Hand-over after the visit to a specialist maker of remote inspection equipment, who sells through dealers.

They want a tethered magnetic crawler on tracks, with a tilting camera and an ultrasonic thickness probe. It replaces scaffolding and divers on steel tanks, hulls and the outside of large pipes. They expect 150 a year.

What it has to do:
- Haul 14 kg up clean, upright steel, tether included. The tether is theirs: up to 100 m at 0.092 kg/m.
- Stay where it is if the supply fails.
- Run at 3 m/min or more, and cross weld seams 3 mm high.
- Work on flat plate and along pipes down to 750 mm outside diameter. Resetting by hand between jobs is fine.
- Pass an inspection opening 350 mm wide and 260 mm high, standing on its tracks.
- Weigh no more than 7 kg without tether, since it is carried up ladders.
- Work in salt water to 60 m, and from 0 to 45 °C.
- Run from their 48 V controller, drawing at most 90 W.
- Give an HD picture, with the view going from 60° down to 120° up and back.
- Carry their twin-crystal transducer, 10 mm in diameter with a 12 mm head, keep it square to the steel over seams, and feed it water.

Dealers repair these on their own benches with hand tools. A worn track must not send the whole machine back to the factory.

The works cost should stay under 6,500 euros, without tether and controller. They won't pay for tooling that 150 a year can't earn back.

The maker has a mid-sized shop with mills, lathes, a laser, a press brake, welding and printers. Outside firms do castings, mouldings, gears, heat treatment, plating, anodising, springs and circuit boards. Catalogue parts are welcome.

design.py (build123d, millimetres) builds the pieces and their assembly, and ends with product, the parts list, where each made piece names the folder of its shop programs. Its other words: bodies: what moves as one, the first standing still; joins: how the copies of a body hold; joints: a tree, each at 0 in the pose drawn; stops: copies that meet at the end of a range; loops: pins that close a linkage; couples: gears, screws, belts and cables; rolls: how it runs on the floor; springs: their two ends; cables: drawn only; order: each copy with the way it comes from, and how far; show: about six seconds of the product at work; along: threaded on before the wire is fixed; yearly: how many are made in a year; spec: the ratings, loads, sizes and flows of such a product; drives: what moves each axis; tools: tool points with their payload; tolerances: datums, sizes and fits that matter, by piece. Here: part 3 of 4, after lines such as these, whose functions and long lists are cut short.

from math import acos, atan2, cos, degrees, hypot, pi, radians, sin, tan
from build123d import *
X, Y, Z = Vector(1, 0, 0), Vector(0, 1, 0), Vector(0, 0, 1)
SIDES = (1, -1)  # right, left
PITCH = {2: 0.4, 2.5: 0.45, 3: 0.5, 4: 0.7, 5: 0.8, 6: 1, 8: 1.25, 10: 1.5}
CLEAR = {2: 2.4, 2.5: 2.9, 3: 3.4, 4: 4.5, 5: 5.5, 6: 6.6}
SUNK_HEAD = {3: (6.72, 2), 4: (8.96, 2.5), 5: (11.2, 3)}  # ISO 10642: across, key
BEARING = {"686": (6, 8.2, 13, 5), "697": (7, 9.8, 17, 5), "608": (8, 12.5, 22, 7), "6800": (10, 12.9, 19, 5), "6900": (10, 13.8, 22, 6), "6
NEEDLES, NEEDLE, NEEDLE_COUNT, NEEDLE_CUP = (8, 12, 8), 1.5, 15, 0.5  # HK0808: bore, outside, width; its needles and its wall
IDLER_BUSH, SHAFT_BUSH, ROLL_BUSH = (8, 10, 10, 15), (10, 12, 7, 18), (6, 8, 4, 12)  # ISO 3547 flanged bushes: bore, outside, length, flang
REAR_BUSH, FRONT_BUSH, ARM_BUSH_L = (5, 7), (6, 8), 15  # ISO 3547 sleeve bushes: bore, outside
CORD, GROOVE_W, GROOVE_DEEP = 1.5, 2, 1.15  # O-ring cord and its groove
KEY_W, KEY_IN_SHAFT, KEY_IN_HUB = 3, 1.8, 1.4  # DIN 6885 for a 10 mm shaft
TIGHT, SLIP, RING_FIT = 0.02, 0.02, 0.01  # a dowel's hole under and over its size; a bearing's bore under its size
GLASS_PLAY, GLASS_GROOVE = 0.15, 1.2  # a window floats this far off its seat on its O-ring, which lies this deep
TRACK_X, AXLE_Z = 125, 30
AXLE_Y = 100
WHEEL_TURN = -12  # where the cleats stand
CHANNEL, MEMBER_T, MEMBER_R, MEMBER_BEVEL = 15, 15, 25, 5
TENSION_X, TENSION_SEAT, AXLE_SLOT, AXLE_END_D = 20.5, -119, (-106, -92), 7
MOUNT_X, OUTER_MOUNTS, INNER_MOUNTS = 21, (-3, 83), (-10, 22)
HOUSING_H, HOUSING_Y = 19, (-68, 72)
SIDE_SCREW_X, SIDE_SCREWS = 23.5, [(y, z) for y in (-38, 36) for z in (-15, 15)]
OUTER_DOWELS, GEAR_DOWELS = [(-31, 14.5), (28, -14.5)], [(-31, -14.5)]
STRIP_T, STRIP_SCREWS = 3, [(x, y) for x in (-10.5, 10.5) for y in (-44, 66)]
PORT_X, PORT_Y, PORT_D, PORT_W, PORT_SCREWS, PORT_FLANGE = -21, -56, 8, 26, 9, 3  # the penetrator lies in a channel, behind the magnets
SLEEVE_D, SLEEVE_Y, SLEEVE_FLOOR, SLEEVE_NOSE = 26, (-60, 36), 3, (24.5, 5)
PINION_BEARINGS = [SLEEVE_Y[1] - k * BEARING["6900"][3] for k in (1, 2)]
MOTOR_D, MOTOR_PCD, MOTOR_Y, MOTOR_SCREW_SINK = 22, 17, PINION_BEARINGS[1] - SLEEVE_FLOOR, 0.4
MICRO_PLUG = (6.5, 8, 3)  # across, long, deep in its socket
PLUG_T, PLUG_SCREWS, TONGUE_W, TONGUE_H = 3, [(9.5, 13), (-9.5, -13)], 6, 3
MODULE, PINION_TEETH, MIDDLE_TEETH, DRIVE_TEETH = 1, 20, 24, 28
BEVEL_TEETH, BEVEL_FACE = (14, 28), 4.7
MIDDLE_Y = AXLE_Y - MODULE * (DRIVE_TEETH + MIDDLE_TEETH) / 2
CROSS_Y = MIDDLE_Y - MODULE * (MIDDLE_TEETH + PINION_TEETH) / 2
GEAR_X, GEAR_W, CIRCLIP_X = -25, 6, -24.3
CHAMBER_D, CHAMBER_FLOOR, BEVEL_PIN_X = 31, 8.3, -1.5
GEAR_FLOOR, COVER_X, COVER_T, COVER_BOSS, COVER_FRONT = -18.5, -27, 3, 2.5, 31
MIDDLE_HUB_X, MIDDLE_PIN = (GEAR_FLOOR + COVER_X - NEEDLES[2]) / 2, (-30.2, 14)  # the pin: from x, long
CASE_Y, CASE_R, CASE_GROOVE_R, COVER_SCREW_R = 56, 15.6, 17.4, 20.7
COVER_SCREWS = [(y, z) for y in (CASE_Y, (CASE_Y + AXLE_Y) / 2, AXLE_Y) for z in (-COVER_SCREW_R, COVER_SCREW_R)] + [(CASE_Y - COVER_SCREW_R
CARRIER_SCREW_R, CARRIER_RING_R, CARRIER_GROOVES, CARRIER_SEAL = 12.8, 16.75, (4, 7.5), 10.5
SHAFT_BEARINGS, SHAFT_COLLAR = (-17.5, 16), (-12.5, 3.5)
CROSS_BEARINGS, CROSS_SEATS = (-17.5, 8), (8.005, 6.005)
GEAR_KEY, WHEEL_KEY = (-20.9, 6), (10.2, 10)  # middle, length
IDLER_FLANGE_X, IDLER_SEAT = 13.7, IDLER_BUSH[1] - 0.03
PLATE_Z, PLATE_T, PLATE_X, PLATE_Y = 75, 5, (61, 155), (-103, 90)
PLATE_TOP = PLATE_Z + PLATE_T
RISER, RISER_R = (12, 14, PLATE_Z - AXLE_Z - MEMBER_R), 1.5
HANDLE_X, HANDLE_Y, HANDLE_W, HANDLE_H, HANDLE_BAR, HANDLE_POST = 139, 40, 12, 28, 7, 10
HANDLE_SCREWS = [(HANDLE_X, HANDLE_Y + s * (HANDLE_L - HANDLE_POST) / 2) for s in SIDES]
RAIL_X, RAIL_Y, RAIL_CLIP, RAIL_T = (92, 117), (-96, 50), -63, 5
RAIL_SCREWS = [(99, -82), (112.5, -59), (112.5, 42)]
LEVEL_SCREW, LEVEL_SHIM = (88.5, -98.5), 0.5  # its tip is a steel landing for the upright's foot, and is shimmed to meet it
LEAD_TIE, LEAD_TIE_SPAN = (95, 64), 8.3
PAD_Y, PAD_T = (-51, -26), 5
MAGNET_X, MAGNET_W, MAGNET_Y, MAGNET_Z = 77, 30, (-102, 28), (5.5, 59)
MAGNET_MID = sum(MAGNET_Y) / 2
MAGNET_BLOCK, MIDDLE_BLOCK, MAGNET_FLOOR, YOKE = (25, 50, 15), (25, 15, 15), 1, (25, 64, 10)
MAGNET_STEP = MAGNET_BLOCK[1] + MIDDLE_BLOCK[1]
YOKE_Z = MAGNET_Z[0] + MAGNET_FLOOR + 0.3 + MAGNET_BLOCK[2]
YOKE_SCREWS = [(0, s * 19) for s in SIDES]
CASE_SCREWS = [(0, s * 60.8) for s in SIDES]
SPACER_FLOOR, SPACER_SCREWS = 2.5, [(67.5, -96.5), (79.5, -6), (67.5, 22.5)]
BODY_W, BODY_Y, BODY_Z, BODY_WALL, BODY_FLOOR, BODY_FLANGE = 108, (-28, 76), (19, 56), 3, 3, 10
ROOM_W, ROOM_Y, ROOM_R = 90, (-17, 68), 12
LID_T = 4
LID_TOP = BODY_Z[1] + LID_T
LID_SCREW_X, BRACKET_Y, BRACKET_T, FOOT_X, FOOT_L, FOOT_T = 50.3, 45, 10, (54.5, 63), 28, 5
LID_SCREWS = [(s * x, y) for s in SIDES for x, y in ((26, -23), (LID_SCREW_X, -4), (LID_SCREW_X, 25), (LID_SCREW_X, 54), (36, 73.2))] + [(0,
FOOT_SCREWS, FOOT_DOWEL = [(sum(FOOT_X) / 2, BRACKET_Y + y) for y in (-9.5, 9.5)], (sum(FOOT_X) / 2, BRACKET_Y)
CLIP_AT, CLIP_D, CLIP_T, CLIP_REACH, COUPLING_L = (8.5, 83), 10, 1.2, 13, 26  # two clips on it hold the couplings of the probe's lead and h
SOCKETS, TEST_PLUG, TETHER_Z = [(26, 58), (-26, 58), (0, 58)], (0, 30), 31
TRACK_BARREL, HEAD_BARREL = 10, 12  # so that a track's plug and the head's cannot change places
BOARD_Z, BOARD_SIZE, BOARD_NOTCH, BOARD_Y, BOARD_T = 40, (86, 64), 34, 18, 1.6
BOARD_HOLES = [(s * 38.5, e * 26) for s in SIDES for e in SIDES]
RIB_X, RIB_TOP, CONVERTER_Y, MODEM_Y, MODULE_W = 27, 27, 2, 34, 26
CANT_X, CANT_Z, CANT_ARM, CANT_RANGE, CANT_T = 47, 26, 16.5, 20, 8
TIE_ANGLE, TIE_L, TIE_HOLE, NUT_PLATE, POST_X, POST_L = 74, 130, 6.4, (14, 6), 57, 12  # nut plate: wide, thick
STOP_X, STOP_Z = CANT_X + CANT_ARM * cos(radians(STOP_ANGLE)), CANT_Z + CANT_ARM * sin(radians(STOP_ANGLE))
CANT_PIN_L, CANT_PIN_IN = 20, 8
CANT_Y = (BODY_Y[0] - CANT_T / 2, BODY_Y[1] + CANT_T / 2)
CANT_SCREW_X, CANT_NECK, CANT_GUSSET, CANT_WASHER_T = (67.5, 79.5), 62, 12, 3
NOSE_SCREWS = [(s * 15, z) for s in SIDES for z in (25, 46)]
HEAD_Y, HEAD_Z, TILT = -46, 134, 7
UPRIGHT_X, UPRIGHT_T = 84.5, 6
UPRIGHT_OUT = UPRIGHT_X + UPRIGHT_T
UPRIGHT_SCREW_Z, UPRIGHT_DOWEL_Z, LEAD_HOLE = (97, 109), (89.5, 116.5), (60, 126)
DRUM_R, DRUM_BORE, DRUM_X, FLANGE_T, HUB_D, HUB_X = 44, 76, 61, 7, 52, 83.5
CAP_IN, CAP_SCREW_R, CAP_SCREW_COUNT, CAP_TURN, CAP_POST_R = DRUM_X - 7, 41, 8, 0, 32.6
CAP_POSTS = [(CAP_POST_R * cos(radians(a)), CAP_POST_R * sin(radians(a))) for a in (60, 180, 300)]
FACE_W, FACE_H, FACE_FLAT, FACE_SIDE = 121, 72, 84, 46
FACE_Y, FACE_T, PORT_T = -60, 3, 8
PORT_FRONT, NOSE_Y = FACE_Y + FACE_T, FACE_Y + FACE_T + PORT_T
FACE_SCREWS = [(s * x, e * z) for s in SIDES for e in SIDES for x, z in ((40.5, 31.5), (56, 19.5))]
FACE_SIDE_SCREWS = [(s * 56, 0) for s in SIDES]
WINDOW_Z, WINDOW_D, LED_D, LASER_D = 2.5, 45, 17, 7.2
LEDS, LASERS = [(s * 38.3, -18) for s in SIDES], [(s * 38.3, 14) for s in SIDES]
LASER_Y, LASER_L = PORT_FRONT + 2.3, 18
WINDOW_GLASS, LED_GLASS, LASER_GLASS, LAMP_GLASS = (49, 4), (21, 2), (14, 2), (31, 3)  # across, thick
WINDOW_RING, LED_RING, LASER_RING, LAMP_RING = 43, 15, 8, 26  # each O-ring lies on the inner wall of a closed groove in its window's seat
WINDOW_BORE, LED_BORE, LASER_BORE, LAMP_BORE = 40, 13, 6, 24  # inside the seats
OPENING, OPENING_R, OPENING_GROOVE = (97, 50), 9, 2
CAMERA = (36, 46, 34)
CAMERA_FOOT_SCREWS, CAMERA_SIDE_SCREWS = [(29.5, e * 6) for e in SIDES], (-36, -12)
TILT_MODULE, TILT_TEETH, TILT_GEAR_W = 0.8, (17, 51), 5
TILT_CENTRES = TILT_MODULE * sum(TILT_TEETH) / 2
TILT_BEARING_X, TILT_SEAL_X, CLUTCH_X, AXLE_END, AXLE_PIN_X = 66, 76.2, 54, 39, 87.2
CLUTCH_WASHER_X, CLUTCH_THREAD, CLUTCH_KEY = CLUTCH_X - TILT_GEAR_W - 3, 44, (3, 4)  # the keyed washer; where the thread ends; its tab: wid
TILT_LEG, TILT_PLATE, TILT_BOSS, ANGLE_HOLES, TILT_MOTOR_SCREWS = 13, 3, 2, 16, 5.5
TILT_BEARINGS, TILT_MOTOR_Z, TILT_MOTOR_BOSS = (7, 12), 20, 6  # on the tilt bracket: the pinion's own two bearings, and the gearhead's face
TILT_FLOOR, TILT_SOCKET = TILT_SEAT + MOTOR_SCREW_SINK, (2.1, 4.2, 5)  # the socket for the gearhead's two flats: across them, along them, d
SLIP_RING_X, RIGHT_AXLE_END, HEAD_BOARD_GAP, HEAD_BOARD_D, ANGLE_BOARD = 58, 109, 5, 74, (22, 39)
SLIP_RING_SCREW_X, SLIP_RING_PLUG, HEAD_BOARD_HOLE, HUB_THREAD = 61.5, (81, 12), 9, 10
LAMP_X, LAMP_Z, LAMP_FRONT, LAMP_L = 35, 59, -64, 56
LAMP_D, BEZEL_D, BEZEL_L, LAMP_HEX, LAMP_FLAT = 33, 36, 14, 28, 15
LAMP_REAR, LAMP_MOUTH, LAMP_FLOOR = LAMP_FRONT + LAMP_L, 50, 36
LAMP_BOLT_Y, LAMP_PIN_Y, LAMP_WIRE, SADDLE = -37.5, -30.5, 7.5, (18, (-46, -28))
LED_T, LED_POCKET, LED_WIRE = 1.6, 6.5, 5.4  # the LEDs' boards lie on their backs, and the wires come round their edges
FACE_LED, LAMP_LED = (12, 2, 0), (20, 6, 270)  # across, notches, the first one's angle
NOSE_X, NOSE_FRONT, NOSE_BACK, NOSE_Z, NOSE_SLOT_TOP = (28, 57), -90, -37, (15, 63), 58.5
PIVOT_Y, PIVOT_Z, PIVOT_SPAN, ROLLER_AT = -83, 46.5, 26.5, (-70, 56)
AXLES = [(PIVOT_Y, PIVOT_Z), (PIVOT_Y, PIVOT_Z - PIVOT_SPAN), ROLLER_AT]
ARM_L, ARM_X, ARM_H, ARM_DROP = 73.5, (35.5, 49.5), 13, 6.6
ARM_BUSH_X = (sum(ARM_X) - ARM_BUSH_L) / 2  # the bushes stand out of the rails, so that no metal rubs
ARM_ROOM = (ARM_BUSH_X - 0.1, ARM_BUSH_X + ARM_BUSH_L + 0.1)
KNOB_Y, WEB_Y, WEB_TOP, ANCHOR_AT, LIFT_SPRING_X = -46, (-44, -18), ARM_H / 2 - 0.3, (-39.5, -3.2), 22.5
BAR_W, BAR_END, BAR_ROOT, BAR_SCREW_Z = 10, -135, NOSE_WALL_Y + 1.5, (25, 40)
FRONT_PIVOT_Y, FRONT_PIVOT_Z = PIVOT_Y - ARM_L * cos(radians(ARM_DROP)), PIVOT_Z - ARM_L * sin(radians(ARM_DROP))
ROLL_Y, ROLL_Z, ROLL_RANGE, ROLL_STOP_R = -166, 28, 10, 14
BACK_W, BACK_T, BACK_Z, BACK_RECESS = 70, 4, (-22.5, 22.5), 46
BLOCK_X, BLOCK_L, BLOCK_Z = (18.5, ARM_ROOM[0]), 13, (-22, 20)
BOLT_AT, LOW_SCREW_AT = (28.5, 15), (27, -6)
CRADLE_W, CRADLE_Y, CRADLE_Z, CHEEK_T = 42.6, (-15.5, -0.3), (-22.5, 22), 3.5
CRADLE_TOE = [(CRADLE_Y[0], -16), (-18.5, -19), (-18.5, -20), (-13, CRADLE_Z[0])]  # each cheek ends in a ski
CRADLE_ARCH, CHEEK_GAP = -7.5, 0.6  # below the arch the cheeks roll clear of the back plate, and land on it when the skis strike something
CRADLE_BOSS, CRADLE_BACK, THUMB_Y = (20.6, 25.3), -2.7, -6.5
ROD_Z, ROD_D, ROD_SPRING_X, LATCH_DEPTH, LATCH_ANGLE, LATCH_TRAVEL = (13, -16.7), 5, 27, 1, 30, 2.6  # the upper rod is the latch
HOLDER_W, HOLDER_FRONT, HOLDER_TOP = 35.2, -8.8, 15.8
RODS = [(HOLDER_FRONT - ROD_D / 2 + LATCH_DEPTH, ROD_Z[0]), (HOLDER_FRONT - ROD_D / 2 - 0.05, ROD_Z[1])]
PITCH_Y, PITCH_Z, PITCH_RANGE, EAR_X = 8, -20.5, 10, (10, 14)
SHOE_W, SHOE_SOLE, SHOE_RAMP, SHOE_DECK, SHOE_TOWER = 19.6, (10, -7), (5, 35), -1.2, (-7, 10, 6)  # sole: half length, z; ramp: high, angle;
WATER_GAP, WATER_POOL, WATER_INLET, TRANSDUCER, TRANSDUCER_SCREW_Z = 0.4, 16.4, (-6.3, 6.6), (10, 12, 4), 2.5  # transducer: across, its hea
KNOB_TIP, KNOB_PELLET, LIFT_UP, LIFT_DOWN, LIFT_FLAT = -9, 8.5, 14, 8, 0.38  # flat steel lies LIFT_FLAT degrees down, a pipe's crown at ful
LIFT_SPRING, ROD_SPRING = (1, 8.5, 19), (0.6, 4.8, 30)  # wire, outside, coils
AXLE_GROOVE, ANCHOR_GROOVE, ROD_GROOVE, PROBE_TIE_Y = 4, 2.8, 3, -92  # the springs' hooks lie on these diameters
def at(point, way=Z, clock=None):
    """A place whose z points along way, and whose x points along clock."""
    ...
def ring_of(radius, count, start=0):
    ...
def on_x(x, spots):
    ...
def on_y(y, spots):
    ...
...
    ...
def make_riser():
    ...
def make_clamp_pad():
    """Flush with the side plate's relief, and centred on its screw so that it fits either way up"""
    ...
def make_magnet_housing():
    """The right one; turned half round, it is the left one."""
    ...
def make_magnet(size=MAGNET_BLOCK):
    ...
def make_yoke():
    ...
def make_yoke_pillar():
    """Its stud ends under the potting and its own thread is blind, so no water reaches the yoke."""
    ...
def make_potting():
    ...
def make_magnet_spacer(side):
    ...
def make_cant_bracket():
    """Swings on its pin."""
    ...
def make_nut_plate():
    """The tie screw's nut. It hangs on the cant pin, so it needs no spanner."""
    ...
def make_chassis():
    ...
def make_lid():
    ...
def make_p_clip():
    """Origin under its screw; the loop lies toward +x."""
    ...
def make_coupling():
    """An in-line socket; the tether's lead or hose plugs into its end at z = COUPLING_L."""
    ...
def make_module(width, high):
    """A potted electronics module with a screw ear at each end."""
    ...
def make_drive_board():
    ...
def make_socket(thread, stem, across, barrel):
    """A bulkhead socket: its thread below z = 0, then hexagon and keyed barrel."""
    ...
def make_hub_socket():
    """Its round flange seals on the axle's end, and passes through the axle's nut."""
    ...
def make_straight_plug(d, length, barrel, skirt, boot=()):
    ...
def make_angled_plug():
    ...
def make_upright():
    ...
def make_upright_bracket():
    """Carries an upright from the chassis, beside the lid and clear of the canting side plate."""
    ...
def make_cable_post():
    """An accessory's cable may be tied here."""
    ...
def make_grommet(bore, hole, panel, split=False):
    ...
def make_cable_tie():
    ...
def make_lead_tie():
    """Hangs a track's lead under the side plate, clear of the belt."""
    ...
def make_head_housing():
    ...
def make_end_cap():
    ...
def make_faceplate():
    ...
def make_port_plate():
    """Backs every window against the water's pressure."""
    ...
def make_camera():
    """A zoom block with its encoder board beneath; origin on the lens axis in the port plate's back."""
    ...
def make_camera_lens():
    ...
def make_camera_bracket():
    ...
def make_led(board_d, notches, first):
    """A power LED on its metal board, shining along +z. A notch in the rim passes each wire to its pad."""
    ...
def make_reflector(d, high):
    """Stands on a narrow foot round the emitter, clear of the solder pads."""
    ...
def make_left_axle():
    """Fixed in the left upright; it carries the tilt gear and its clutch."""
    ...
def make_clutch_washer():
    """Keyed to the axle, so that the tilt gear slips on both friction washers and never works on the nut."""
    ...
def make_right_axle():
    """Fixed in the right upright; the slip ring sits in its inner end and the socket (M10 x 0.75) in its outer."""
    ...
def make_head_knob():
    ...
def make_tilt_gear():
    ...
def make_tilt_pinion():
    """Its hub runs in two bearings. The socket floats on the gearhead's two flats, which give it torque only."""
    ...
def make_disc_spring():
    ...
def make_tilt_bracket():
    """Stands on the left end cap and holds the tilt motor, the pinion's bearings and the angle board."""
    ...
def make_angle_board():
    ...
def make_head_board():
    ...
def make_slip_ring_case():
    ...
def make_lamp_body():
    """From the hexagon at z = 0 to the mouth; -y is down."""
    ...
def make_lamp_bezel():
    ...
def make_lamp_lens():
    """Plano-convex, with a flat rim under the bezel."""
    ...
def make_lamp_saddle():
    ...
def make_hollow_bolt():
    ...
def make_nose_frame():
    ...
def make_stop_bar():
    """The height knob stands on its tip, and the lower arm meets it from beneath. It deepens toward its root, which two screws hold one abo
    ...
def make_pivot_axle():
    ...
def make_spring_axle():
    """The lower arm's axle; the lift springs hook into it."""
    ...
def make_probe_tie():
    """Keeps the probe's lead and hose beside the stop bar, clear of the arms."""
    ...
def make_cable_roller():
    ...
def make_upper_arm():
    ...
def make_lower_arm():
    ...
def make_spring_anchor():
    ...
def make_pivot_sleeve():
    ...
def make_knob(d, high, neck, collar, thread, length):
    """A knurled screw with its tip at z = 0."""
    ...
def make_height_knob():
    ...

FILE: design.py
def make_thumb_screw():
    with BuildPart() as screw:
        add(make_knob(12, 7, 6, 1.4, 4, 10.6))
        holes([(0, 0, screw.part.bounding_box().max.Z)], Z, 4, 0.8)
    return screw.part


def make_pivot_block(side):
    with BuildPart() as part:
        block(BLOCK_X, (BACK_T, BACK_T + BLOCK_L), BLOCK_Z)
        tapped([(BLOCK_X[1], FRONT_PIVOT_Y - ROLL_Y, FRONT_PIVOT_Z - ROLL_Z - k * PIVOT_SPAN) for k in (0, 1)], X, 4, 11)
        holes(on_y(BACK_T, [BOLT_AT, LOW_SCREW_AT]), -Y, 4, BLOCK_L)
        if side < 0:
            mirror(about=Plane.YZ, mode=Mode.REPLACE)
    return part.part


def make_back_plate():
    play = degrees(0.1 / ROLL_STOP_R)
    with BuildPart() as plate:
        with BuildSketch(front(0)):
            span(both(BACK_W / 2), BACK_Z, 1)
            span(both(BLOCK_X[0]), (BACK_Z[0] - 10, -8), 4, Mode.SUBTRACT)  # the probe reaches back through this arch, whose legs stand behind the cradle's cheeks
            SlotArc(Edge.make_circle(ROLL_STOP_R, start_angle=90 - ROLL_RANGE + play, end_angle=90 + ROLL_RANGE - play), 3.2, mode=Mode.SUBTRACT)
        extrude(amount=-BACK_T)
        holes([(0, 0, 0)], -Y, BACK_RECESS, 0.7)
        seats([(0, 0.7, 0)], -Y, ROLL_BUSH[1] - TIGHT, BACK_T)
        holes([(s * BOLT_AT[0], 0, BOLT_AT[1]) for s in SIDES], -Y, CLEAR[4], BACK_T)
        holes([(s * LOW_SCREW_AT[0], 0, LOW_SCREW_AT[1]) for s in SIDES], -Y, CLEAR[4], BACK_T, SUNK_HEAD[4][0])
    return plate.part


def make_cradle():
    inner = CRADLE_W / 2 - CHEEK_T
    with BuildPart() as cradle:
        with BuildSketch(front(CRADLE_Y[1])):
            span(both(CRADLE_W / 2), CRADLE_Z)
            span(both(CRADLE_BOSS[0] / 2), (0, CRADLE_BOSS[1]))
            span(both(inner), (CRADLE_Z[0] - 10, CRADLE_ARCH), 3.2, Mode.SUBTRACT)
        extrude(amount=CRADLE_Y[1] - CRADLE_Y[0])
        block(both(CRADLE_W / 2), (-CHEEK_GAP, 0), (CRADLE_Z[0], CRADLE_ARCH), Mode.SUBTRACT)
        with BuildSketch(front(CRADLE_BACK)):
            span(both(inner), (CRADLE_Z[0] - 10, CRADLE_Z[1] - 1.5), 6)
        extrude(amount=CRADLE_BACK - CRADLE_Y[0], mode=Mode.SUBTRACT)
        cheeks = Plane.YZ.offset(inner), Plane.YZ.offset(-CRADLE_W / 2)
        with BuildSketch(*cheeks):
            Polygon(*CRADLE_TOE[:3], (CRADLE_Y[0], CRADLE_Z[0]), align=None)
        extrude(amount=CHEEK_T)
        with BuildSketch(*cheeks):
            Polygon(CRADLE_TOE[2], (CRADLE_TOE[2][0], CRADLE_Z[0]), CRADLE_TOE[3], align=None)
        extrude(amount=CHEEK_T, mode=Mode.SUBTRACT)
        with Locations(at((0, CRADLE_Y[1], 0), Y)):  # roll spigot
            add(spun((0, 0), (2.98, 0), (2.98, 4.2), (2.68, 4.5), (0, 4.5)))
        holes([(0, CRADLE_BACK, 0)], -Y, 3, 8)
        holes([(0, CRADLE_BACK, ROLL_STOP_R)], -Y, 3 - TIGHT, 3)
        holes([(0, THUMB_Y, CRADLE_BOSS[1])], Z, 4, 6)
        holes(on_x(CRADLE_W / 2, RODS[1:]), X, ROD_D, CRADLE_W)
        with BuildSketch(Plane.YZ):  # the slots run on past the latch's place, so that it bears on the block
            with Locations(Location(RODS[0], 90 + LATCH_ANGLE) * Pos((LATCH_TRAVEL - 0.6) / 2, 0)):
                SlotCenterToCenter(LATCH_TRAVEL + 0.6, ROD_D + 0.05)
        extrude(amount=CRADLE_W / 2, both=True, mode=Mode.SUBTRACT)
    return cradle.part


def make_cross_rod():
    clip = CRADLE_W / 2 + 1.1
    with BuildPart() as rod:
        revolve(stepped(-30.5, [(ROD_D - 0.04, 30.5)], lead=0.8), Axis.Z)
        for z in (clip, -clip - 0.8):
            groove(4, 6, z, 0.8)  # DIN 6799
        for s in SIDES:
            groove(ROD_GROOVE, 6, s * ROD_SPRING_X - 1, 2)
    return rod.part


def make_probe_block():
    """Slides up behind the rods until the latch drops into its groove. The shoe rocks between its ears; its foot and heel are the stops."""
    tilt, (tower, _, top) = radians(PITCH_RANGE), SHOE_TOWER
    foot = PITCH_Z + SHOE_DECK / cos(tilt) + (PITCH_Y - HOLDER_FRONT) * tan(tilt)
    heel = PITCH_Y + tower * cos(tilt) - top * sin(tilt), -12
    with BuildPart() as holder:
        with BuildSketch(Plane.YZ):
            span((HOLDER_FRONT, CRADLE_BACK), (foot, HOLDER_TOP))
            with Locations(Location(RODS[0], 90 + LATCH_ANGLE) * Pos(LATCH_TRAVEL / 2, 0)):  # the groove's upper flank lies along the latch's way, so the block cannot cam it out
                SlotCenterToCenter(LATCH_TRAVEL, ROD_D, mode=Mode.SUBTRACT)
        extrude(amount=HOLDER_W / 2, both=True)
        block(both(EAR_X[1]), (CRADLE_BACK, heel[0]), (foot, heel[1]))  # the heel swings in the back plate's arch
        with BuildSketch(Plane.YZ.offset(EAR_X[0]), Plane.YZ.offset(-EAR_X[1])):
            Polygon((HOLDER_FRONT, foot), (PITCH_Y, PITCH_Z - 3), (PITCH_Y, PITCH_Z + 3), heel, align=None)
            with Locations((PITCH_Y, PITCH_Z)):
                Circle(3)
        extrude(amount=EAR_X[1] - EAR_X[0])
        holes([(EAR_X[1], PITCH_Y, PITCH_Z)], X, 3, 2 * EAR_X[1])
    return holder.part


def make_wear_shoe():
    """Rides over welds on its ramps, and holds a film of running water under the transducer."""
    (half, sole), (rise, angle), (near, far, top) = SHOE_SOLE, SHOE_RAMP, SHOE_TOWER
    toe = [(half, sole), (half + rise / tan(radians(angle)), sole + rise), (half + rise / tan(radians(angle)), SHOE_DECK)]
    with BuildPart() as shoe:
        with BuildSketch(Plane.YZ):
            Polygon(*toe, (far, SHOE_DECK), (far, top), (near, top), (near, SHOE_DECK), *[(-y, z) for y, z in toe[::-1]], align=None)
        extrude(amount=SHOE_W / 2, both=True)
        with BuildSketch(Plane.XY.offset(sole)):
            RectangleRounded(WATER_POOL, WATER_POOL, 2)
        extrude(amount=WATER_GAP, mode=Mode.SUBTRACT)
        holes([(0, 0, top)], Z, TRANSDUCER[0] + 0.1, top - sole)
        holes([(*WATER_INLET, top)], Z, 3, 5)
        holes([(*WATER_INLET, top)], Z, 3 - PITCH[3], top - sole)
        holes([(0, far, TRANSDUCER_SCREW_Z)], Y, 3, far)
        for s in SIDES:
            holes([(s * SHOE_W / 2, 0, 0)], X * s, 2.1, 2.2)
    return shoe.part


def make_pitch_pin():
    """A set screw with a long dog point."""
    with BuildPart() as screw:
        revolve(stepped(-6, [(2, -4.25), (3, 0)], lead=0.2), Axis.Z)
        hex_socket(0, 1.5, 2)
    return screw.part


def make_hose_barb():
    with BuildPart() as barb:
        revolve(half_section((0.75, -3.5), (1.5, -3.5), (1.5, 2), (1.2, 2), (1.2, 4.5), (1.6, 4.5), (1.1, 7), (0.75, 7)), Axis.Z)
        add(hexagon(5, 0, 2))
        holes([(0, 0, 2)], Z, 1.5, 2)
    return barb.part


def make_transducer():
    """Its head sets its face back in the shoe, where it does not wear."""
    d, head, high = TRANSDUCER
    with BuildPart() as probe:
        revolve(stepped(SHOE_SOLE[1] + WATER_GAP, [(d, SHOE_TOWER[2]), (head, SHOE_TOWER[2] + high)]), Axis.Z)
    return probe.part


def make_lift_spring():
    wire, outside, _ = LIFT_SPRING
    return make_ring(outside - 2 * wire, outside, LIFT_SPRING_L)


def make_rod_spring():
    wire, outside, _ = ROD_SPRING
    return make_ring(outside - 2 * wire, outside, ROD_SPRING_L)


# ================================================================ places
def places(points, way, frame=Pos(), clock=None):
    return [frame * at(p, way, clock) for p in points]


def point(frame, x=0, y=0, z=0):
    return tuple((frame * Pos(x, y, z)).position)

def heading(frame, way):
    return tuple(Vector(point(frame, *way)) - Vector(point(frame)))


def axle(y, turn=0):
    """The place of what turns about a track module's x: z lies along that axis."""
    return Pos(0, y, 0) * Rot(turn, 0, 0) * at((0, 0, 0), X, Y)


def on_tracks(*local):
    return [track * place for track in TRACKS for place in local]


def on_sides(points, way):
    """Right side first, then its mirror image."""
    return [at((s * x, y, z), (s * way.X, way.Y, way.Z)) for s in SIDES for x, y, z in points]


def on_lamps(*local):
    return [lamp * place for lamp in LAMPS for place in local]


def lifts(frame, *heights):
    return [frame * Pos(0, 0, z) for z in heights]


def hooked(x, start, end, start_d, end_d):
    """The places of a pair of springs at -x and +x, and their length inside the hooks, which go round the far sides of two pins."""
    way = Vector(end) - Vector(start)
    return [at(Vector(start) + X * s * x, way, X) * Pos(0, 0, -start_d / 2) for s in SIDES], way.length + (start_d + end_d) / 2


SEATED = GROOVE_DEEP / 2  # an O-ring's middle below its face
TRACKS = [Pos(TRACK_X, 0, AXLE_Z), Pos(-TRACK_X, 0, AXLE_Z) * Rot(0, 180, 0)]
CROSS_TURN = WHEEL_TURN * DRIVE_TEETH / PINION_TEETH
DRIVE, IDLER, CROSS = axle(AXLE_Y, WHEEL_TURN), axle(-AXLE_Y, WHEEL_TURN), axle(CROSS_Y, CROSS_TURN)
MIDDLE = axle(MIDDLE_Y, (180 - WHEEL_TURN * DRIVE_TEETH) / MIDDLE_TEETH)
BEVEL = at((0, CROSS_Y, 0), Y, -X) * Rot(0, 0, (180 - CROSS_TURN * BEVEL_TEETH[1]) / BEVEL_TEETH[0])
SLEEVE, MOTOR = at((0, SLEEVE_Y[0], 0), Y, X), at((0, MOTOR_Y, 0), Y, X)
SEAL_CARRIER = axle(AXLE_Y) * Pos(0, 0, -CHANNEL)
PENETRATORS = [at((s * (TRACK_X + PORT_X), PORT_Y, AXLE_Z), -X * s, Z) for s in SIDES]
MAGNETS = [Pos(s * MAGNET_X, MAGNET_MID, 0) for s in SIDES]
CLIPS = [Pos(s * CLIP_AT[0], CLIP_AT[1], BODY_Z[1]) * Rot(0, 0, 90 - 90 * s) for s in SIDES]
COUPLINGS = [at((s * (CLIP_AT[0] + CLIP_REACH), CLIP_AT[1] - 6, BODY_Z[1] + CLIP_T + CLIP_D / 2), Y) for s in SIDES]
OUTER_RISERS, INNER_RISERS = [(TRACK_X + MOUNT_X, y) for y in OUTER_MOUNTS], [(TRACK_X - MOUNT_X, y) for y in INNER_MOUNTS]
BRACKET_SCREWS = [(x, y) for y in CANT_Y for x in CANT_SCREW_X]
LID_SOCKETS = [at((x, y, LID_TOP), Z, Y) for x, y in SOCKETS]
TETHER = at((0, BODY_Y[1], TETHER_Z), Y, Z)
DRIVE_BOARD = Pos(0, BOARD_Y, BOARD_Z)
RIGHT_AXLE, LEFT_AXLE = (at((0, HEAD_Y, HEAD_Z), X * s, -Z) for s in SIDES)
HEAD = Pos(0, HEAD_Y, HEAD_Z) * Rot(TILT, 0, 0)
CAPS = [HEAD * at((0, 0, 0), X * s, Y) for s in SIDES]
TILT_BRACKET = HEAD * at((-CAP_IN, 0, 0), X, Y)
TILT_TOP = TILT_LEG + TILT_PLATE
TILT_MOTOR = TILT_BRACKET * at((TILT_CENTRES, 0, TILT_MOTOR_Z), -Z, X)
TILT_GEAR = HEAD * at((1 - CLUTCH_X, 0, 0), X, Y)
TILT_PINION = TILT_GEAR * Pos(TILT_CENTRES, 0, 0)
SENSOR_BOARD = TILT_BRACKET * Pos(0, 0, TILT_TOP + TILT_BOSS)
HEAD_BOARD = HEAD * at((CAP_IN - HEAD_BOARD_GAP, 0, 0), -X, Y)
OPTICS = HEAD * Pos(0, NOSE_Y, WINDOW_Z)
LAMPS = [HEAD * at((s * LAMP_X, LAMP_REAR, LAMP_Z), -Y, X) for s in SIDES]
FACE_LEDS, LAMP_LEDS = places(on_y(PORT_FRONT + LED_POCKET - LED_T, LEDS), -Y, HEAD, X), on_lamps(Pos(0, 0, LAMP_FLOOR + LED_T))
UPPER_ARM, LOWER_ARM = (Pos(0, y, z) * Rot(ARM_DROP, 0, 0) for y, z in AXLES[:2])
CARRIER = Pos(0, ROLL_Y, ROLL_Z)
FRONT_PIVOTS = [(FRONT_PIVOT_Y, FRONT_PIVOT_Z - k * PIVOT_SPAN) for k in (0, 1)]
SHOE = CARRIER * Pos(0, PITCH_Y, PITCH_Z)
LIFT_SPRINGS, LIFT_SPRING_L = hooked(LIFT_SPRING_X, (0, *AXLES[1]), point(UPPER_ARM, 0, *ANCHOR_AT), AXLE_GROOVE, ANCHOR_GROOVE)
ROD_SPRINGS, ROD_SPRING_L = hooked(ROD_SPRING_X, point(CARRIER, 0, *RODS[1]), point(CARRIER, 0, *RODS[0]), ROD_GROOVE, ROD_GROOVE)
TRACK_MOTOR, TILT_DRIVE = (13, 30, 30), (26, 18)  # lengths from the tail: brake and encoder, motor, gearhead

if __name__ == "__main__":
    cap_screw = {size: make_cap_screw(*size) for size in ((3, 8), (3, 10), (3, 16), (3, 20), (4, 6), (4, 8), (4, 10), (4, 12), (4, 16), (4, 20), (4, 25), (5, 12), (5, 16), (5, 35), (6, TIE_L))}
    inner, outer = ({name: make_bearing(name)[k] for name in BEARING} for k in (0, 1))
    belt, sprocket, idler, idler_axle = make_belt(), make_sprocket(), make_idler(), make_idler_axle()
    outer_member, gear_member, gear_cover, track_housing = make_outer_member(), make_gear_member(), make_gear_cover(), make_track_housing()
    slide_strip, motor_sleeve, motor_plug, seal_carrier = make_slide_strip(), make_motor_sleeve(), make_motor_plug(), make_seal_carrier()
    track_motor, track_motor_shaft, (needle_cup, needles) = make_track_motor(), make_motor_shaft(6, 14.5), make_needle_bearing()
    bevel_pinion, bevel_wheel, cross_shaft = make_bevel_pinion(), make_bevel_wheel(), make_cross_shaft()
    middle_gear, drive_gear, drive_shaft = make_middle_gear(), make_drive_gear(), make_drive_shaft()
    side_plate, handle, riser, clamp_pad, cant_bracket = make_side_plate(), make_handle(), make_riser(), make_clamp_pad(), make_cant_bracket()
    nut_plate, middle_magnet, rear_bush, front_bush = make_nut_plate(), make_magnet(MIDDLE_BLOCK), make_arm_bush(*REAR_BUSH), make_arm_bush(*FRONT_BUSH)
    magnet_housing, magnet, yoke, yoke_pillar, potting = make_magnet_housing(), make_magnet(), make_yoke(), make_yoke_pillar(), make_potting()
    upright, upright_bracket, end_cap, camera_bracket = make_upright(), make_upright_bracket(), make_end_cap(), make_camera_bracket()
    lamp_body, lamp_bezel, lamp_saddle = make_lamp_body(), make_lamp_bezel(), make_lamp_saddle()
    pivot_axle, spring_anchor, pivot_sleeve, cross_rod = make_pivot_axle(), make_spring_anchor(), make_pivot_sleeve(), make_cross_rod()
    lift_spring, rod_spring, e_clip, test_plug = make_lift_spring(), make_rod_spring(), make_e_clip(), make_test_plug()
    socket, module, washer_m5 = make_socket(12, 8, 15, TRACK_BARREL), make_module(MODULE_W, 9), make_ring(5.3, 10, 1)
    pan_screw = {size: make_pan_screw(*size) for size in ((2.5, 6), (3, 6), (3, 12))}
    assembly = Compound(children=[
        Pos() * make_chassis(),  # Chassis-1
        Pos(0, 0, BODY_Z[1]) * make_lid(),  # Lid-1
        Pos(0, sum(ROOM_Y) / 2, BODY_Z[1] - SEATED) * make_laid_o_ring(ROOM_W + 3.8, ROOM_Y[1] - ROOM_Y[0] + 3.8, ROOM_R + 1.9),  # Lid O-ring-1
        *[p * cap_screw[3, 10] for p in places(on_z(LID_TOP, LID_SCREWS), Z)],  # Lid screw
        *[p * make_p_clip() for p in CLIPS],  # Coupling clip
        *[p * Pos(0, 0, 2 * CLIP_T) * cap_screw[4, 8] for p in CLIPS],  # Clip screw
        COUPLINGS[0] * make_coupling(),  # Probe socket-1
        COUPLINGS[1] * make_coupling(),  # Water coupling-1
        Pos(0, CONVERTER_Y, RIB_TOP) * module,  # Converter-1
        Pos(0, MODEM_Y, RIB_TOP) * module,  # Modem-1
        *[p * pan_screw[3, 6] for p in on_sides([(RIB_X, y, RIB_TOP + 2) for y in (CONVERTER_Y, MODEM_Y)], Z)],  # Module screw
        DRIVE_BOARD * make_drive_board(),  # Drive board-1
        *[p * pan_screw[3, 6] for p in places(on_z(BOARD_T, BOARD_HOLES), Z, DRIVE_BOARD)],  # Drive board screw
        *[p * socket for p in LID_SOCKETS[:2]],  # Lid socket
        LID_SOCKETS[2] * make_socket(12, 8, 15, HEAD_BARREL),  # Head socket-1
        *[p * Pos(0, 0, -LID_T - 3) * make_nut(12, 15, 3) for p in LID_SOCKETS],  # Socket nut
        *[p * make_angled_plug() for p in LID_SOCKETS[:2]],  # Track plug
        LID_SOCKETS[2] * make_straight_plug(16, 26, HEAD_BARREL, 18),  # Head plug-1
        TETHER * make_socket(16, 10, 20, 14),  # Tether socket-1
        TETHER * make_straight_plug(26, 50, 14, 23.5, [(16, 70), (11, 87)]),  # Tether plug-1
        Pos(*TEST_PLUG, LID_TOP) * test_plug,  # Lid test plug-1
        *[p * make_dowel(6, CANT_PIN_L) for p in on_sides([(CANT_X, y, CANT_Z) for y in (BODY_Y[0] + CANT_PIN_IN - CANT_PIN_L, BODY_Y[1] - CANT_PIN_IN)], Y)],  # Cant pin
        *[p * make_ring(6.4, 17, CANT_WASHER_T) for p in on_sides([(STOP_X, BODY_Y[1] + CANT_T, STOP_Z)], Y)],  # Cant washer
        *[p * cap_screw[6, TIE_L] for p in on_sides([(STOP_X, BODY_Y[1] + CANT_T + CANT_WASHER_T, STOP_Z)], Y)],  # Cant clamp screw
        *[at((s * CANT_X, BODY_Y[0] - CANT_T, CANT_Z), -Y, (s * (STOP_X - CANT_X), 0, STOP_Z - CANT_Z)) * nut_plate for s in SIDES],  # Nut plate

        *[Pos(s * CANT_X, y, CANT_Z) * Rot(0, 0, 90 - 90 * s) * cant_bracket for s in SIDES for y in CANT_Y],  # Cant bracket
        *[Pos(0, 0, PLATE_Z + PLATE_T / 2) * Rot(0, 90 - 90 * s, 0) * side_plate for s in SIDES],  # Side plate
        *[p * cap_screw[4, 16] for p in on_sides(on_z(PLATE_TOP, BRACKET_SCREWS[1:]), Z)],  # Bracket screw
        *[Pos(s * CANT_SCREW_X[0], CANT_Y[0], PLATE_TOP) * clamp_pad for s in SIDES],  # Clamp pad
        *[p * cap_screw[4, 20] for p in on_sides(on_z(PLATE_TOP + PAD_T, BRACKET_SCREWS[:1]), Z)],  # Pad screw
        Pos(0, 0, PLATE_TOP) * make_rail(1),  # Right rail-1
        Pos(0, 0, PLATE_TOP) * make_rail(-1),  # Left rail-1
        *[p * cap_screw[4, 10] for p in on_sides(on_z(PLATE_Z, RAIL_SCREWS), -Z)],  # Rail screw
        *[p * make_ring(4.1, 8, LEVEL_SHIM) for p in on_sides(on_z(PLATE_Z, [LEVEL_SCREW]), -Z)],  # Level shim
        *[p * cap_screw[4, 6] for p in on_sides(on_z(PLATE_Z - LEVEL_SHIM, [LEVEL_SCREW]), -Z)],  # Level screw
        *[Pos(s * LEAD_TIE[0], LEAD_TIE[1], PLATE_Z) * make_lead_tie() for s in SIDES],  # Lead tie
        *[Pos(s * HANDLE_X, HANDLE_Y, PLATE_TOP) * handle for s in SIDES],  # Handle
        *[p * cap_screw[4, 12] for p in on_sides(on_z(PLATE_Z, HANDLE_SCREWS), -Z)],  # Handle screw
        *[Pos(s * x, y, PLATE_Z - RISER[2]) * riser for s in SIDES for x, y in OUTER_RISERS + INNER_RISERS],  # Riser
        *[p * cap_screw[5, 35] for p in on_sides(on_z(PLATE_TOP, OUTER_RISERS), Z)],  # Outer riser screw
        *[p * make_sunk_screw(5, 40) for p in on_sides(on_z(PLATE_TOP + RAIL_T, INNER_RISERS), Z)],  # Inner riser screw
        *[m * Pos(0, 0, MAGNET_Z[0]) * Rot(0, 0, 90 - 90 * s) * magnet_housing for m, s in zip(MAGNETS, SIDES)],  # Magnet housing
        *[m * potting for m in MAGNETS],  # Magnet potting
        *[m * Pos(0, y, YOKE_Z) * magnet for m in MAGNETS for y in both(MAGNET_STEP / 2)],  # Magnet
        *[m * Pos(0, 0, YOKE_Z) * middle_magnet for m in MAGNETS],  # Middle magnet
        *[m * Pos(0, 0, YOKE_Z) * yoke for m in MAGNETS],  # Yoke
        *[m * Pos(*spot, YOKE_Z + YOKE[2]) * yoke_pillar for m in MAGNETS for spot in YOKE_SCREWS],  # Yoke pillar
        MAGNETS[0] * Pos(0, 0, MAGNET_Z[1]) * make_magnet_spacer(1),  # Right magnet spacer-1
        MAGNETS[1] * Pos(0, 0, MAGNET_Z[1]) * make_magnet_spacer(-1),  # Left magnet spacer-1
        *[m * Pos(*spot, MAGNET_Z[1] + SPACER_FLOOR) * cap_screw[5, 12] for m in MAGNETS for spot in YOKE_SCREWS],  # Yoke screw
        *[m * Pos(*spot, MAGNET_Z[1] + SPACER_FLOOR) * cap_screw[3, 16] for m in MAGNETS for spot in CASE_SCREWS],  # Magnet housing screw
        *[p * make_jack_screw() for p in on_sides(on_z(PLATE_Z, SPACER_SCREWS), Z)],  # Jack screw
        *[p * cap_screw[4, 25] for p in on_sides(on_z(PLATE_TOP, SPACER_SCREWS), Z)],  # Spacer screw

        *[p * track_housing for p in TRACKS],  # Track housing
        *[p * outer_member for p in TRACKS],  # Outer member
        *[p * gear_member for p in TRACKS],  # Gear member
        *[p * make_dowel(4, 10) for p in on_tracks(*places(on_x(CHANNEL - 5, OUTER_DOWELS) + on_x(-CHANNEL - 5, GEAR_DOWELS), X))],  # Track dowel
        *[p * cap_screw[3, 16] for p in on_tracks(*on_sides(on_x(SIDE_SCREW_X, SIDE_SCREWS), X))],  # Member screw
        *[p * gear_cover for p in on_tracks(at((COVER_X - COVER_T, 0, 0), X, Y))],  # Gear cover
        *[p * make_laid_o_ring(AXLE_Y - CASE_Y + 2 * CASE_GROOVE_R, 2 * CASE_GROOVE_R, CASE_GROOVE_R) for p in on_tracks(at((COVER_X + SEATED, (CASE_Y + AXLE_Y) / 2, 0), X, Y))],  # Cover O-ring
        *[p * make_button_screw(3, 8) for p in on_tracks(*places(on_x(COVER_X - COVER_T, COVER_SCREWS), -X))],  # Cover screw
        *[p * make_o_ring(31.5) for p in on_tracks(at((SEATED - CHANNEL, CROSS_Y, 0), X))],  # Chamber O-ring
        *[p * make_o_ring(PORT_D) for p in on_tracks(*places([(x, PORT_Y, 0) for x in (-SEATED - CHANNEL, PORT_X + SEATED)], X))],  # Port O-ring
        *[Pos(s * TRACK_X, 0, AXLE_Z - HOUSING_H) * slide_strip for s in SIDES],  # Slide strip
        *[Pos(s * TRACK_X + x, y, AXLE_Z - HOUSING_H - STRIP_T + 0.2) * Rot(180, 0, 0) * make_sunk_screw(3, 8) for s in SIDES for x, y in STRIP_SCREWS],  # Strip screw
        *[p * motor_sleeve for p in on_tracks(SLEEVE)],  # Motor sleeve
        *[p * track_motor for p in on_tracks(MOTOR)],  # Track motor
        *[p * track_motor_shaft for p in on_tracks(BEVEL * Pos(0, 0, MOTOR_Y - CROSS_Y))],  # Track motor shaft
        *[p * make_cross_screw(2.5, 6) for p in on_tracks(*places(on_z(SLEEVE_FLOOR - MOTOR_SCREW_SINK, ring_of(MOTOR_PCD / 2, 3)), Z, MOTOR))],  # Track motor screw, thread lock
        *[p * make_dowel(*MICRO_PLUG[:2]) for p in on_tracks(MOTOR * at((0, 0, MICRO_PLUG[2] - sum(TRACK_MOTOR)), -Z))],  # Motor connector
        *[p * motor_plug for p in on_tracks(at((0, HOUSING_Y[0], 0), Y, X))],  # Motor plug
        *[p * make_o_ring(23.5) for p in on_tracks(at((0, HOUSING_Y[0] + 4, 0), Y))],  # Plug O-ring
        *[p * cap_screw[3, 8] for p in on_tracks(*places(on_y(HOUSING_Y[0] - PLUG_T, PLUG_SCREWS), -Y))],  # Plug screw
        *[p * bevel_pinion for p in on_tracks(BEVEL)],  # Bevel pinion
        *[p * inner["6900"] for p in on_tracks(*lifts(BEVEL, *[y - CROSS_Y for y in PINION_BEARINGS]))],  # Pinion bearing inner
        *[p * outer["6900"] for p in on_tracks(*lifts(BEVEL, *[y - CROSS_Y for y in PINION_BEARINGS]))],  # Pinion bearing outer
        *[p * bevel_wheel for p in on_tracks(CROSS)],  # Bevel wheel
        *[p * make_dowel(3, 14) for p in on_tracks(CROSS * at((-7, 0, BEVEL_PIN_X), X))],  # Bevel pin
        *[p * cross_shaft for p in on_tracks(CROSS)],  # Cross shaft
        *[p * inner["608"] for p in on_tracks(*lifts(CROSS, CROSS_BEARINGS[0]))],  # Cross bearing inner
        *[p * outer["608"] for p in on_tracks(*lifts(CROSS, CROSS_BEARINGS[0]))],  # Cross bearing outer
        *[p * inner["686"] for p in on_tracks(*lifts(CROSS, CROSS_BEARINGS[1]))],  # Tail bearing inner
        *[p * outer["686"] for p in on_tracks(*lifts(CROSS, CROSS_BEARINGS[1]))],  # Tail bearing outer
        *[p * middle_gear for p in on_tracks(MIDDLE)],  # Middle gear
        *[p * make_roller(NEEDLES[0], MIDDLE_PIN[1]) for p in on_tracks(*lifts(MIDDLE, MIDDLE_PIN[0]))],  # Middle pin
        *[p * needles for p in on_tracks(*lifts(MIDDLE, MIDDLE_HUB_X))],  # Middle bearing inner
        *[p * needle_cup for p in on_tracks(*lifts(MIDDLE, MIDDLE_HUB_X))],  # Middle bearing outer
        *[p * drive_gear for p in on_tracks(DRIVE)],  # Drive gear
        *[p * drive_shaft for p in on_tracks(DRIVE)],  # Drive shaft
        *[p * make_key(GEAR_KEY[1]) for p in on_tracks(DRIVE * at((5 - KEY_IN_SHAFT, 0, GEAR_KEY[0]), X, Z))],  # Gear key
        *[p * make_key(WHEEL_KEY[1]) for p in on_tracks(DRIVE * at((5 - KEY_IN_SHAFT, 0, WHEEL_KEY[0]), X, Z))],  # Sprocket key
        *[p * make_circlip() for p in on_tracks(*lifts(DRIVE, CIRCLIP_X - 1.05))],  # Circlip
        *[p * inner["6800"] for p in on_tracks(*lifts(DRIVE, SHAFT_BEARINGS[0]))],  # Drive bearing inner
        *[p * outer["6800"] for p in on_tracks(*lifts(DRIVE, SHAFT_BEARINGS[0]))],  # Drive bearing outer
        *[p * make_bush(*SHAFT_BUSH) for p in on_tracks(at((SHAFT_BEARINGS[1] + 1, AXLE_Y, 0), -X))],  # Sprocket bush
        *[p * seal_carrier for p in on_tracks(SEAL_CARRIER)],  # Seal carrier
        *[p * make_o_ring(32) for p in on_tracks(*lifts(SEAL_CARRIER, -SEATED))],  # Carrier O-ring
        *[p * make_o_ring(11.7) for p in on_tracks(*lifts(SEAL_CARRIER, *[z + GROOVE_W / 2 for z in CARRIER_GROOVES]))],  # Shaft O-ring
        *[p * make_lip_seal(12, 22) for p in on_tracks(*lifts(SEAL_CARRIER, CARRIER_SEAL))],  # Drive seal
        *[p * make_cross_screw(2.5, 8) for p in on_tracks(*places(on_z(GEAR_FLOOR + CHANNEL, ring_of(CARRIER_SCREW_R, 3)), -Z, SEAL_CARRIER))],  # Carrier screw, thread lock
        *[p * sprocket for p in on_tracks(DRIVE)],  # Sprocket
        *[p * idler for p in on_tracks(IDLER)],  # Idler
        *[p * idler_axle for p in on_tracks(axle(-AXLE_Y))],  # Idler axle
        *[p * make_bush(*IDLER_BUSH) for p in on_tracks(*on_sides([(IDLER_FLANGE_X, -AXLE_Y, 0)], X))],  # Idler bush
        *[p * cap_screw[4, 25] for p in on_tracks(*on_sides([(TENSION_X, TENSION_SEAT, 0)], -Y))],  # Tension screw, thread lock
        *[p * belt for p in on_tracks(axle(0))],  # Belt
        *[p * make_penetrator() for p in PENETRATORS],  # Penetrator
        *[p * Pos(0, y, PORT_FLANGE) * cap_screw[3, 8] for p in PENETRATORS for y in both(PORT_SCREWS)],  # Penetrator screw
        *[p * test_plug for p in on_tracks(at((COVER_X - COVER_T - COVER_BOSS, CROSS_Y, 0), -X))],  # Track test plug

        *[Pos(0, BRACKET_Y, 0) * Rot(0, 0, 90 - 90 * s) * upright_bracket for s in SIDES],  # Upright bracket
        *[p * make_dowel(4, 12) for p in on_sides(on_z(BODY_Z[1] - 7, [FOOT_DOWEL]), Z)],  # Foot dowel
        *[p * cap_screw[4, 12] for p in on_sides(on_z(BODY_Z[1] + FOOT_T, FOOT_SCREWS), Z)],  # Foot screw
        *[at((x, 0, 0), X, Y) * upright for x in (UPRIGHT_X, -UPRIGHT_OUT)],  # Upright
        *[p * cap_screw[4, 12] for p in on_sides([(UPRIGHT_OUT, BRACKET_Y, z) for z in UPRIGHT_SCREW_Z], X)],  # Upright screw
        *[p * make_dowel(4, 12) for p in on_sides([(UPRIGHT_OUT, BRACKET_Y, z) for z in UPRIGHT_DOWEL_Z], -X)],  # Upright dowel
        at((-UPRIGHT_OUT, *LEAD_HOLE), -X) * make_cable_post(),  # Cable post-1
        at((-UPRIGHT_X, *LEAD_HOLE), X) * make_nut(8, 13, 4),  # Post nut-1
        at((UPRIGHT_X, *LEAD_HOLE), X, Y) * make_grommet(6.2, 8.4, UPRIGHT_T, split=True),  # Grommet-1
        LEFT_AXLE * make_left_axle(),  # Left axle-1
        LEFT_AXLE * at((1.5, 0, AXLE_PIN_X), X) * make_dowel(3, 8),  # Axle pin-1
        LEFT_AXLE * Pos(0, 0, UPRIGHT_OUT) * make_head_knob(),  # Head knob-1
        *[p * make_ring(10.2, 20, 1) for p in lifts(TILT_GEAR, -1, TILT_GEAR_W)],  # Friction washer
        TILT_GEAR * make_tilt_gear(),  # Tilt gear-1
        LEFT_AXLE * Pos(0, 0, CLUTCH_WASHER_X) * make_clutch_washer(),  # Clutch washer-1
        TILT_GEAR * Pos(0, 0, TILT_GEAR_W + 2) * make_disc_spring(),  # Disc spring-1
        TILT_GEAR * Pos(0, 0, TILT_GEAR_W + 3.2) * make_nut(10, 16, 5),  # Clutch nut, thread lock-1
        LEFT_AXLE * Pos(0, 0, AXLE_END) * make_ring(0, 6, 2.5),  # Sensor magnet-1
        RIGHT_AXLE * make_right_axle(),  # Right axle-1
        RIGHT_AXLE * Pos(0, 0, UPRIGHT_OUT) * make_ring(17, 30, 3),  # Axle washer-1
        RIGHT_AXLE * Pos(0, 0, UPRIGHT_OUT + 3) * make_nut(16, 24, 14.8),  # Axle nut-1
        RIGHT_AXLE * Pos(0, 0, UPRIGHT_OUT + 5) * Rot(0, 0, 195) * make_cable_tie(),  # Cable tie-1
        RIGHT_AXLE * Pos(0, 0, RIGHT_AXLE_END) * make_hub_socket(),  # Hub socket-1
        RIGHT_AXLE * Pos(0, 0, RIGHT_AXLE_END) * make_straight_plug(23, 20, HEAD_BARREL, 18),  # Hub plug-1
        RIGHT_AXLE * Pos(0, 0, SLIP_RING_X) * make_slip_ring_case(),  # Slip ring case-1
        RIGHT_AXLE * Pos(0, 0, SLIP_RING_X - 11.5) * make_ring(0, 6.05, 23.45),  # Slip ring rotor-1
        RIGHT_AXLE * at((8.225, 0, SLIP_RING_SCREW_X), X) * make_set_screw(3, 2),  # Slip ring screw, thread lock-1
        RIGHT_AXLE * Pos(0, 0, SLIP_RING_PLUG[0]) * make_dowel(MICRO_PLUG[0], SLIP_RING_PLUG[1]),  # Slip ring connector-1
        *[cap * Pos(0, 0, TILT_BEARING_X) * inner["6803"] for cap in CAPS],  # Tilt bearing inner
        *[cap * Pos(0, 0, TILT_BEARING_X) * outer["6803"] for cap in CAPS],  # Tilt bearing outer

        HEAD * make_head_housing(),  # Head housing-1
        *[cap * end_cap for cap in CAPS],  # End cap
        *[cap * Pos(0, 0, CAP_IN + 3.5) * make_o_ring(73.3) for cap in CAPS],  # Cap O-ring
        *[cap * Pos(0, 0, TILT_SEAL_X) * make_lip_seal(20, 35) for cap in CAPS],  # Tilt seal
        *[cap * Pos(*spot, DRUM_X + FLANGE_T - 3) * cap_screw[3, 10] for cap in CAPS for spot in ring_of(CAP_SCREW_R, CAP_SCREW_COUNT, CAP_TURN)],  # End cap screw
        *[HEAD * p * test_plug for p in on_sides([(LAMP_X, LAMP_BOLT_Y, -FACE_H / 2)], -Z)],  # Head test plug
        TILT_BRACKET * make_tilt_bracket(),  # Tilt bracket-1
        *[p * cap_screw[3, 20] for p in places(on_z(TILT_TOP, CAP_POSTS), Z, TILT_BRACKET)],  # Tilt bracket screw
        TILT_MOTOR * make_gearmotor(16, TILT_DRIVE[::-1], TILT_MOTOR_BOSS, 3, 2, [(0, e * TILT_MOTOR_SCREWS) for e in SIDES]),  # Tilt motor-1
        TILT_MOTOR * make_motor_shaft(3, 7.5, flats=2),  # Tilt motor shaft-1
        *[TILT_MOTOR * Pos(0, e * TILT_MOTOR_SCREWS, TILT_MOTOR_Z - TILT_FLOOR) * make_cross_screw(2, 6) for e in SIDES],  # Tilt motor screw, thread lock
        TILT_PINION * make_tilt_pinion(),  # Tilt pinion-1

        *[TILT_BRACKET * Pos(TILT_CENTRES, 0, z) * inner["697"] for z in TILT_BEARINGS],  # Tilt pinion bearing inner
        *[TILT_BRACKET * Pos(TILT_CENTRES, 0, z) * outer["697"] for z in TILT_BEARINGS],  # Tilt pinion bearing outer
        SENSOR_BOARD * make_angle_board(),  # Angle board-1
        *[SENSOR_BOARD * Pos(0, e * ANGLE_HOLES, BOARD_T) * pan_screw[2.5, 6] for e in SIDES],  # Angle board screw
        HEAD_BOARD * make_head_board(),  # Head board-1
        HEAD_BOARD * make_grommet(6, HEAD_BOARD_HOLE, BOARD_T),  # Rotor grommet-1
        *[HEAD_BOARD * Pos(*spot, -HEAD_BOARD_GAP) * make_ring(3.2, 6, HEAD_BOARD_GAP) for spot in CAP_POSTS],  # Board spacer
        *[HEAD_BOARD * Pos(*spot, BOARD_T) * pan_screw[3, 12] for spot in CAP_POSTS],  # Head board screw
        HEAD * Pos(0, PORT_FRONT, 0) * make_port_plate(),  # Port plate-1
        HEAD * at((0, NOSE_Y + SEATED, 0), Y, X) * make_laid_o_ring(*[v + 2 * OPENING_GROOVE for v in OPENING], OPENING_R + OPENING_GROOVE),  # Face O-ring-1
        HEAD * Pos(0, FACE_Y, 0) * make_faceplate(),  # Faceplate-1
        *[p * make_cross_screw(4, 16) for p in places(on_y(FACE_Y + 0.2, FACE_SCREWS), -Y, HEAD)],  # Face screw
        *[p * make_cross_screw(3, 16) for p in places(on_y(FACE_Y + 0.2, FACE_SIDE_SCREWS), -Y, HEAD)],  # Small face screw
        HEAD * at((0, PORT_FRONT, WINDOW_Z), Y) * make_ring(0, *WINDOW_GLASS),  # Camera window-1
        HEAD * at((0, PORT_FRONT + WINDOW_GLASS[1] + SEATED, WINDOW_Z), Y) * make_o_ring(WINDOW_RING),  # Window O-ring-1
        *[p * make_ring(0, *LED_GLASS) for p in places(on_y(PORT_FRONT, LEDS), Y, HEAD)],  # LED window
        *[p * make_o_ring(LED_RING) for p in places(on_y(PORT_FRONT + LED_GLASS[1] + SEATED, LEDS), Y, HEAD)],  # LED O-ring
        *[p * make_reflector(LED_BORE - 0.2, LED_POCKET - LED_T - LED_GLASS[1] - GLASS_PLAY) for p in FACE_LEDS],  # LED reflector
        *[p * make_led(*FACE_LED) for p in FACE_LEDS],  # Face LED
        *[p * make_ring(0, *LASER_GLASS) for p in places(on_y(PORT_FRONT, LASERS), Y, HEAD)],  # Laser window
        *[p * make_o_ring(LASER_RING) for p in places(on_y(PORT_FRONT + LASER_GLASS[1] + SEATED, LASERS), Y, HEAD)],  # Laser O-ring
        *[p * make_ring(0, 5.95, LASER_L) for p in places(on_y(LASER_Y, LASERS), Y, HEAD)],  # Laser
        OPTICS * make_camera(),  # Camera-1
        OPTICS * at((0, -1, 0), -Y) * make_camera_lens(),  # Camera lens-1
        *[OPTICS * Rot(0, 90 - 90 * s, 0) * camera_bracket for s in SIDES],  # Camera bracket
        *[OPTICS * p * cap_screw[3, 8] for p in on_sides(on_y(4, CAMERA_FOOT_SCREWS), Y)],  # Camera bracket screw
        *[OPTICS * p * pan_screw[2.5, 6] for p in on_sides([(CAMERA[0] / 2 + 3, y - NOSE_Y, 0) for y in CAMERA_SIDE_SCREWS], X)],  # Camera screw
        *[HEAD * Pos(s * LAMP_X, 0, FACE_H / 2) * lamp_saddle for s in SIDES],  # Lamp saddle
        *[HEAD * Pos(s * LAMP_X, LAMP_PIN_Y, FACE_H / 2 - 2.5) * make_dowel(3, 14) for s in SIDES],  # Lamp pin
        *[HEAD * p * make_o_ring(5) for p in on_sides([(LAMP_X, LAMP_BOLT_Y, z) for z in (FACE_H / 2 + SEATED, LAMP_Z - LAMP_FLAT - SEATED)], Z)],  # Saddle O-ring
        *[p * lamp_body for p in LAMPS],  # Lamp body
        *[HEAD * at((s * LAMP_X, LAMP_BOLT_Y, OPENING[1] / 2), -Z, Y) * make_hollow_bolt() for s in SIDES],  # Lamp bolt
        *[p * make_led(*LAMP_LED) for p in LAMP_LEDS],  # Lamp LED
        *[p * make_reflector(LAMP_BORE - 0.2, LAMP_MOUTH - LAMP_FLOOR - LED_T) for p in LAMP_LEDS],  # Lamp reflector
        *[p * make_o_ring(LAMP_RING) for p in on_lamps(Pos(0, 0, LAMP_MOUTH + GLASS_PLAY - SEATED))],  # Lamp O-ring
        *[p * make_lamp_lens() for p in on_lamps(Pos(0, 0, LAMP_MOUTH + GLASS_PLAY))],  # Lamp lens
        *[p * lamp_bezel for p in on_lamps(Pos(0, 0, LAMP_L - BEZEL_L))],  # Lamp bezel

        Pos() * make_nose_frame(),  # Nose frame-1
        *[p * cap_screw[4, 16] for p in places(on_y(BODY_Y[0] - 10, NOSE_SCREWS), -Y)],  # Nose screw
        Pos() * make_stop_bar(),  # Stop bar-1
        *[at((0, NOSE_BACK, z), Y) * cap_screw[5, 16] for z in BAR_SCREW_Z],  # Stop bar screw
        *[p * pivot_axle for p in places(on_x(0, AXLES[::2]), X)],  # Pivot axle
        at((0, *AXLES[1]), X) * make_spring_axle(),  # Spring axle-1
        Pos(0, PROBE_TIE_Y, 0) * make_probe_tie(),  # Probe tie-1
        *[at((s * (NOSE_X[1] + 0.15), y, z), X * s, Z) * e_clip for y, z in AXLES for s in SIDES],  # Axle clip
        at((0, *ROLLER_AT), X) * make_cable_roller(),  # Cable roller-1
        UPPER_ARM * make_upper_arm(),  # Upper arm-1
        LOWER_ARM * make_lower_arm(),  # Lower arm-1
        *[arm * p * rear_bush for arm in (UPPER_ARM, LOWER_ARM) for p in on_sides([(ARM_BUSH_X, 0, 0)], X)],  # Rear arm bush
        *[arm * p * front_bush for arm in (UPPER_ARM, LOWER_ARM) for p in on_sides([(ARM_BUSH_X, -ARM_L, 0)], X)],  # Front arm bush
        UPPER_ARM * Pos(0, KNOB_Y, KNOB_TIP) * make_height_knob(),  # Height knob-1
        UPPER_ARM * at((0, KNOB_Y, KNOB_TIP + KNOB_PELLET), X) * make_ring(0, 3.05, 3.1),  # Knob pellet-1
        *[UPPER_ARM * p * spring_anchor for p in on_sides([(0, *ANCHOR_AT)], X)],  # Spring anchor
        *[p * lift_spring for p in LIFT_SPRINGS],  # Lift spring
        CARRIER * make_pivot_block(1),  # Right pivot block-1
        CARRIER * make_pivot_block(-1),  # Left pivot block-1
        *[p * pivot_sleeve for p in on_sides(on_x(BLOCK_X[1], FRONT_PIVOTS), X)],  # Pivot sleeve
        *[p * make_ring(4.3, 12, 1) for p in on_sides(on_x(ARM_ROOM[1], FRONT_PIVOTS), X)],  # Pivot washer
        *[p * make_button_screw(4, 25) for p in on_sides(on_x(ARM_ROOM[1] + 1, FRONT_PIVOTS), X)],  # Pivot screw, thread lock
        CARRIER * make_back_plate(),  # Back plate-1
        *[CARRIER * p * make_hex_bolt(4, 25, 7, 2.8) for p in on_sides(on_y(0, [BOLT_AT]), -Y)],  # Back plate bolt
        *[CARRIER * p * make_sunk_screw(4, 16) for p in on_sides(on_y(0, [LOW_SCREW_AT]), -Y)],  # Back plate screw
        CARRIER * at((0, 0.7, 0), -Y) * make_bush(*ROLL_BUSH),  # Roll bush-1
        CARRIER * make_cradle(),  # Cradle-1
        CARRIER * at((0, CRADLE_BACK, ROLL_STOP_R), Y) * make_dowel(3, 6),  # Roll stop-1
        CARRIER * at((0, BACK_T + 0.2, 0), Y) * make_ring(3.2, 9, 0.8),  # Roll washer-1
        CARRIER * at((0, BACK_T + 1, 0), Y) * make_button_screw(3, 6),  # Roll screw, thread lock-1
        CARRIER * Pos(0, THUMB_Y, HOLDER_TOP) * make_thumb_screw(),  # Thumb screw-1
        *[p * cross_rod for p in places(on_x(0, RODS), X, CARRIER)],  # Cross rod
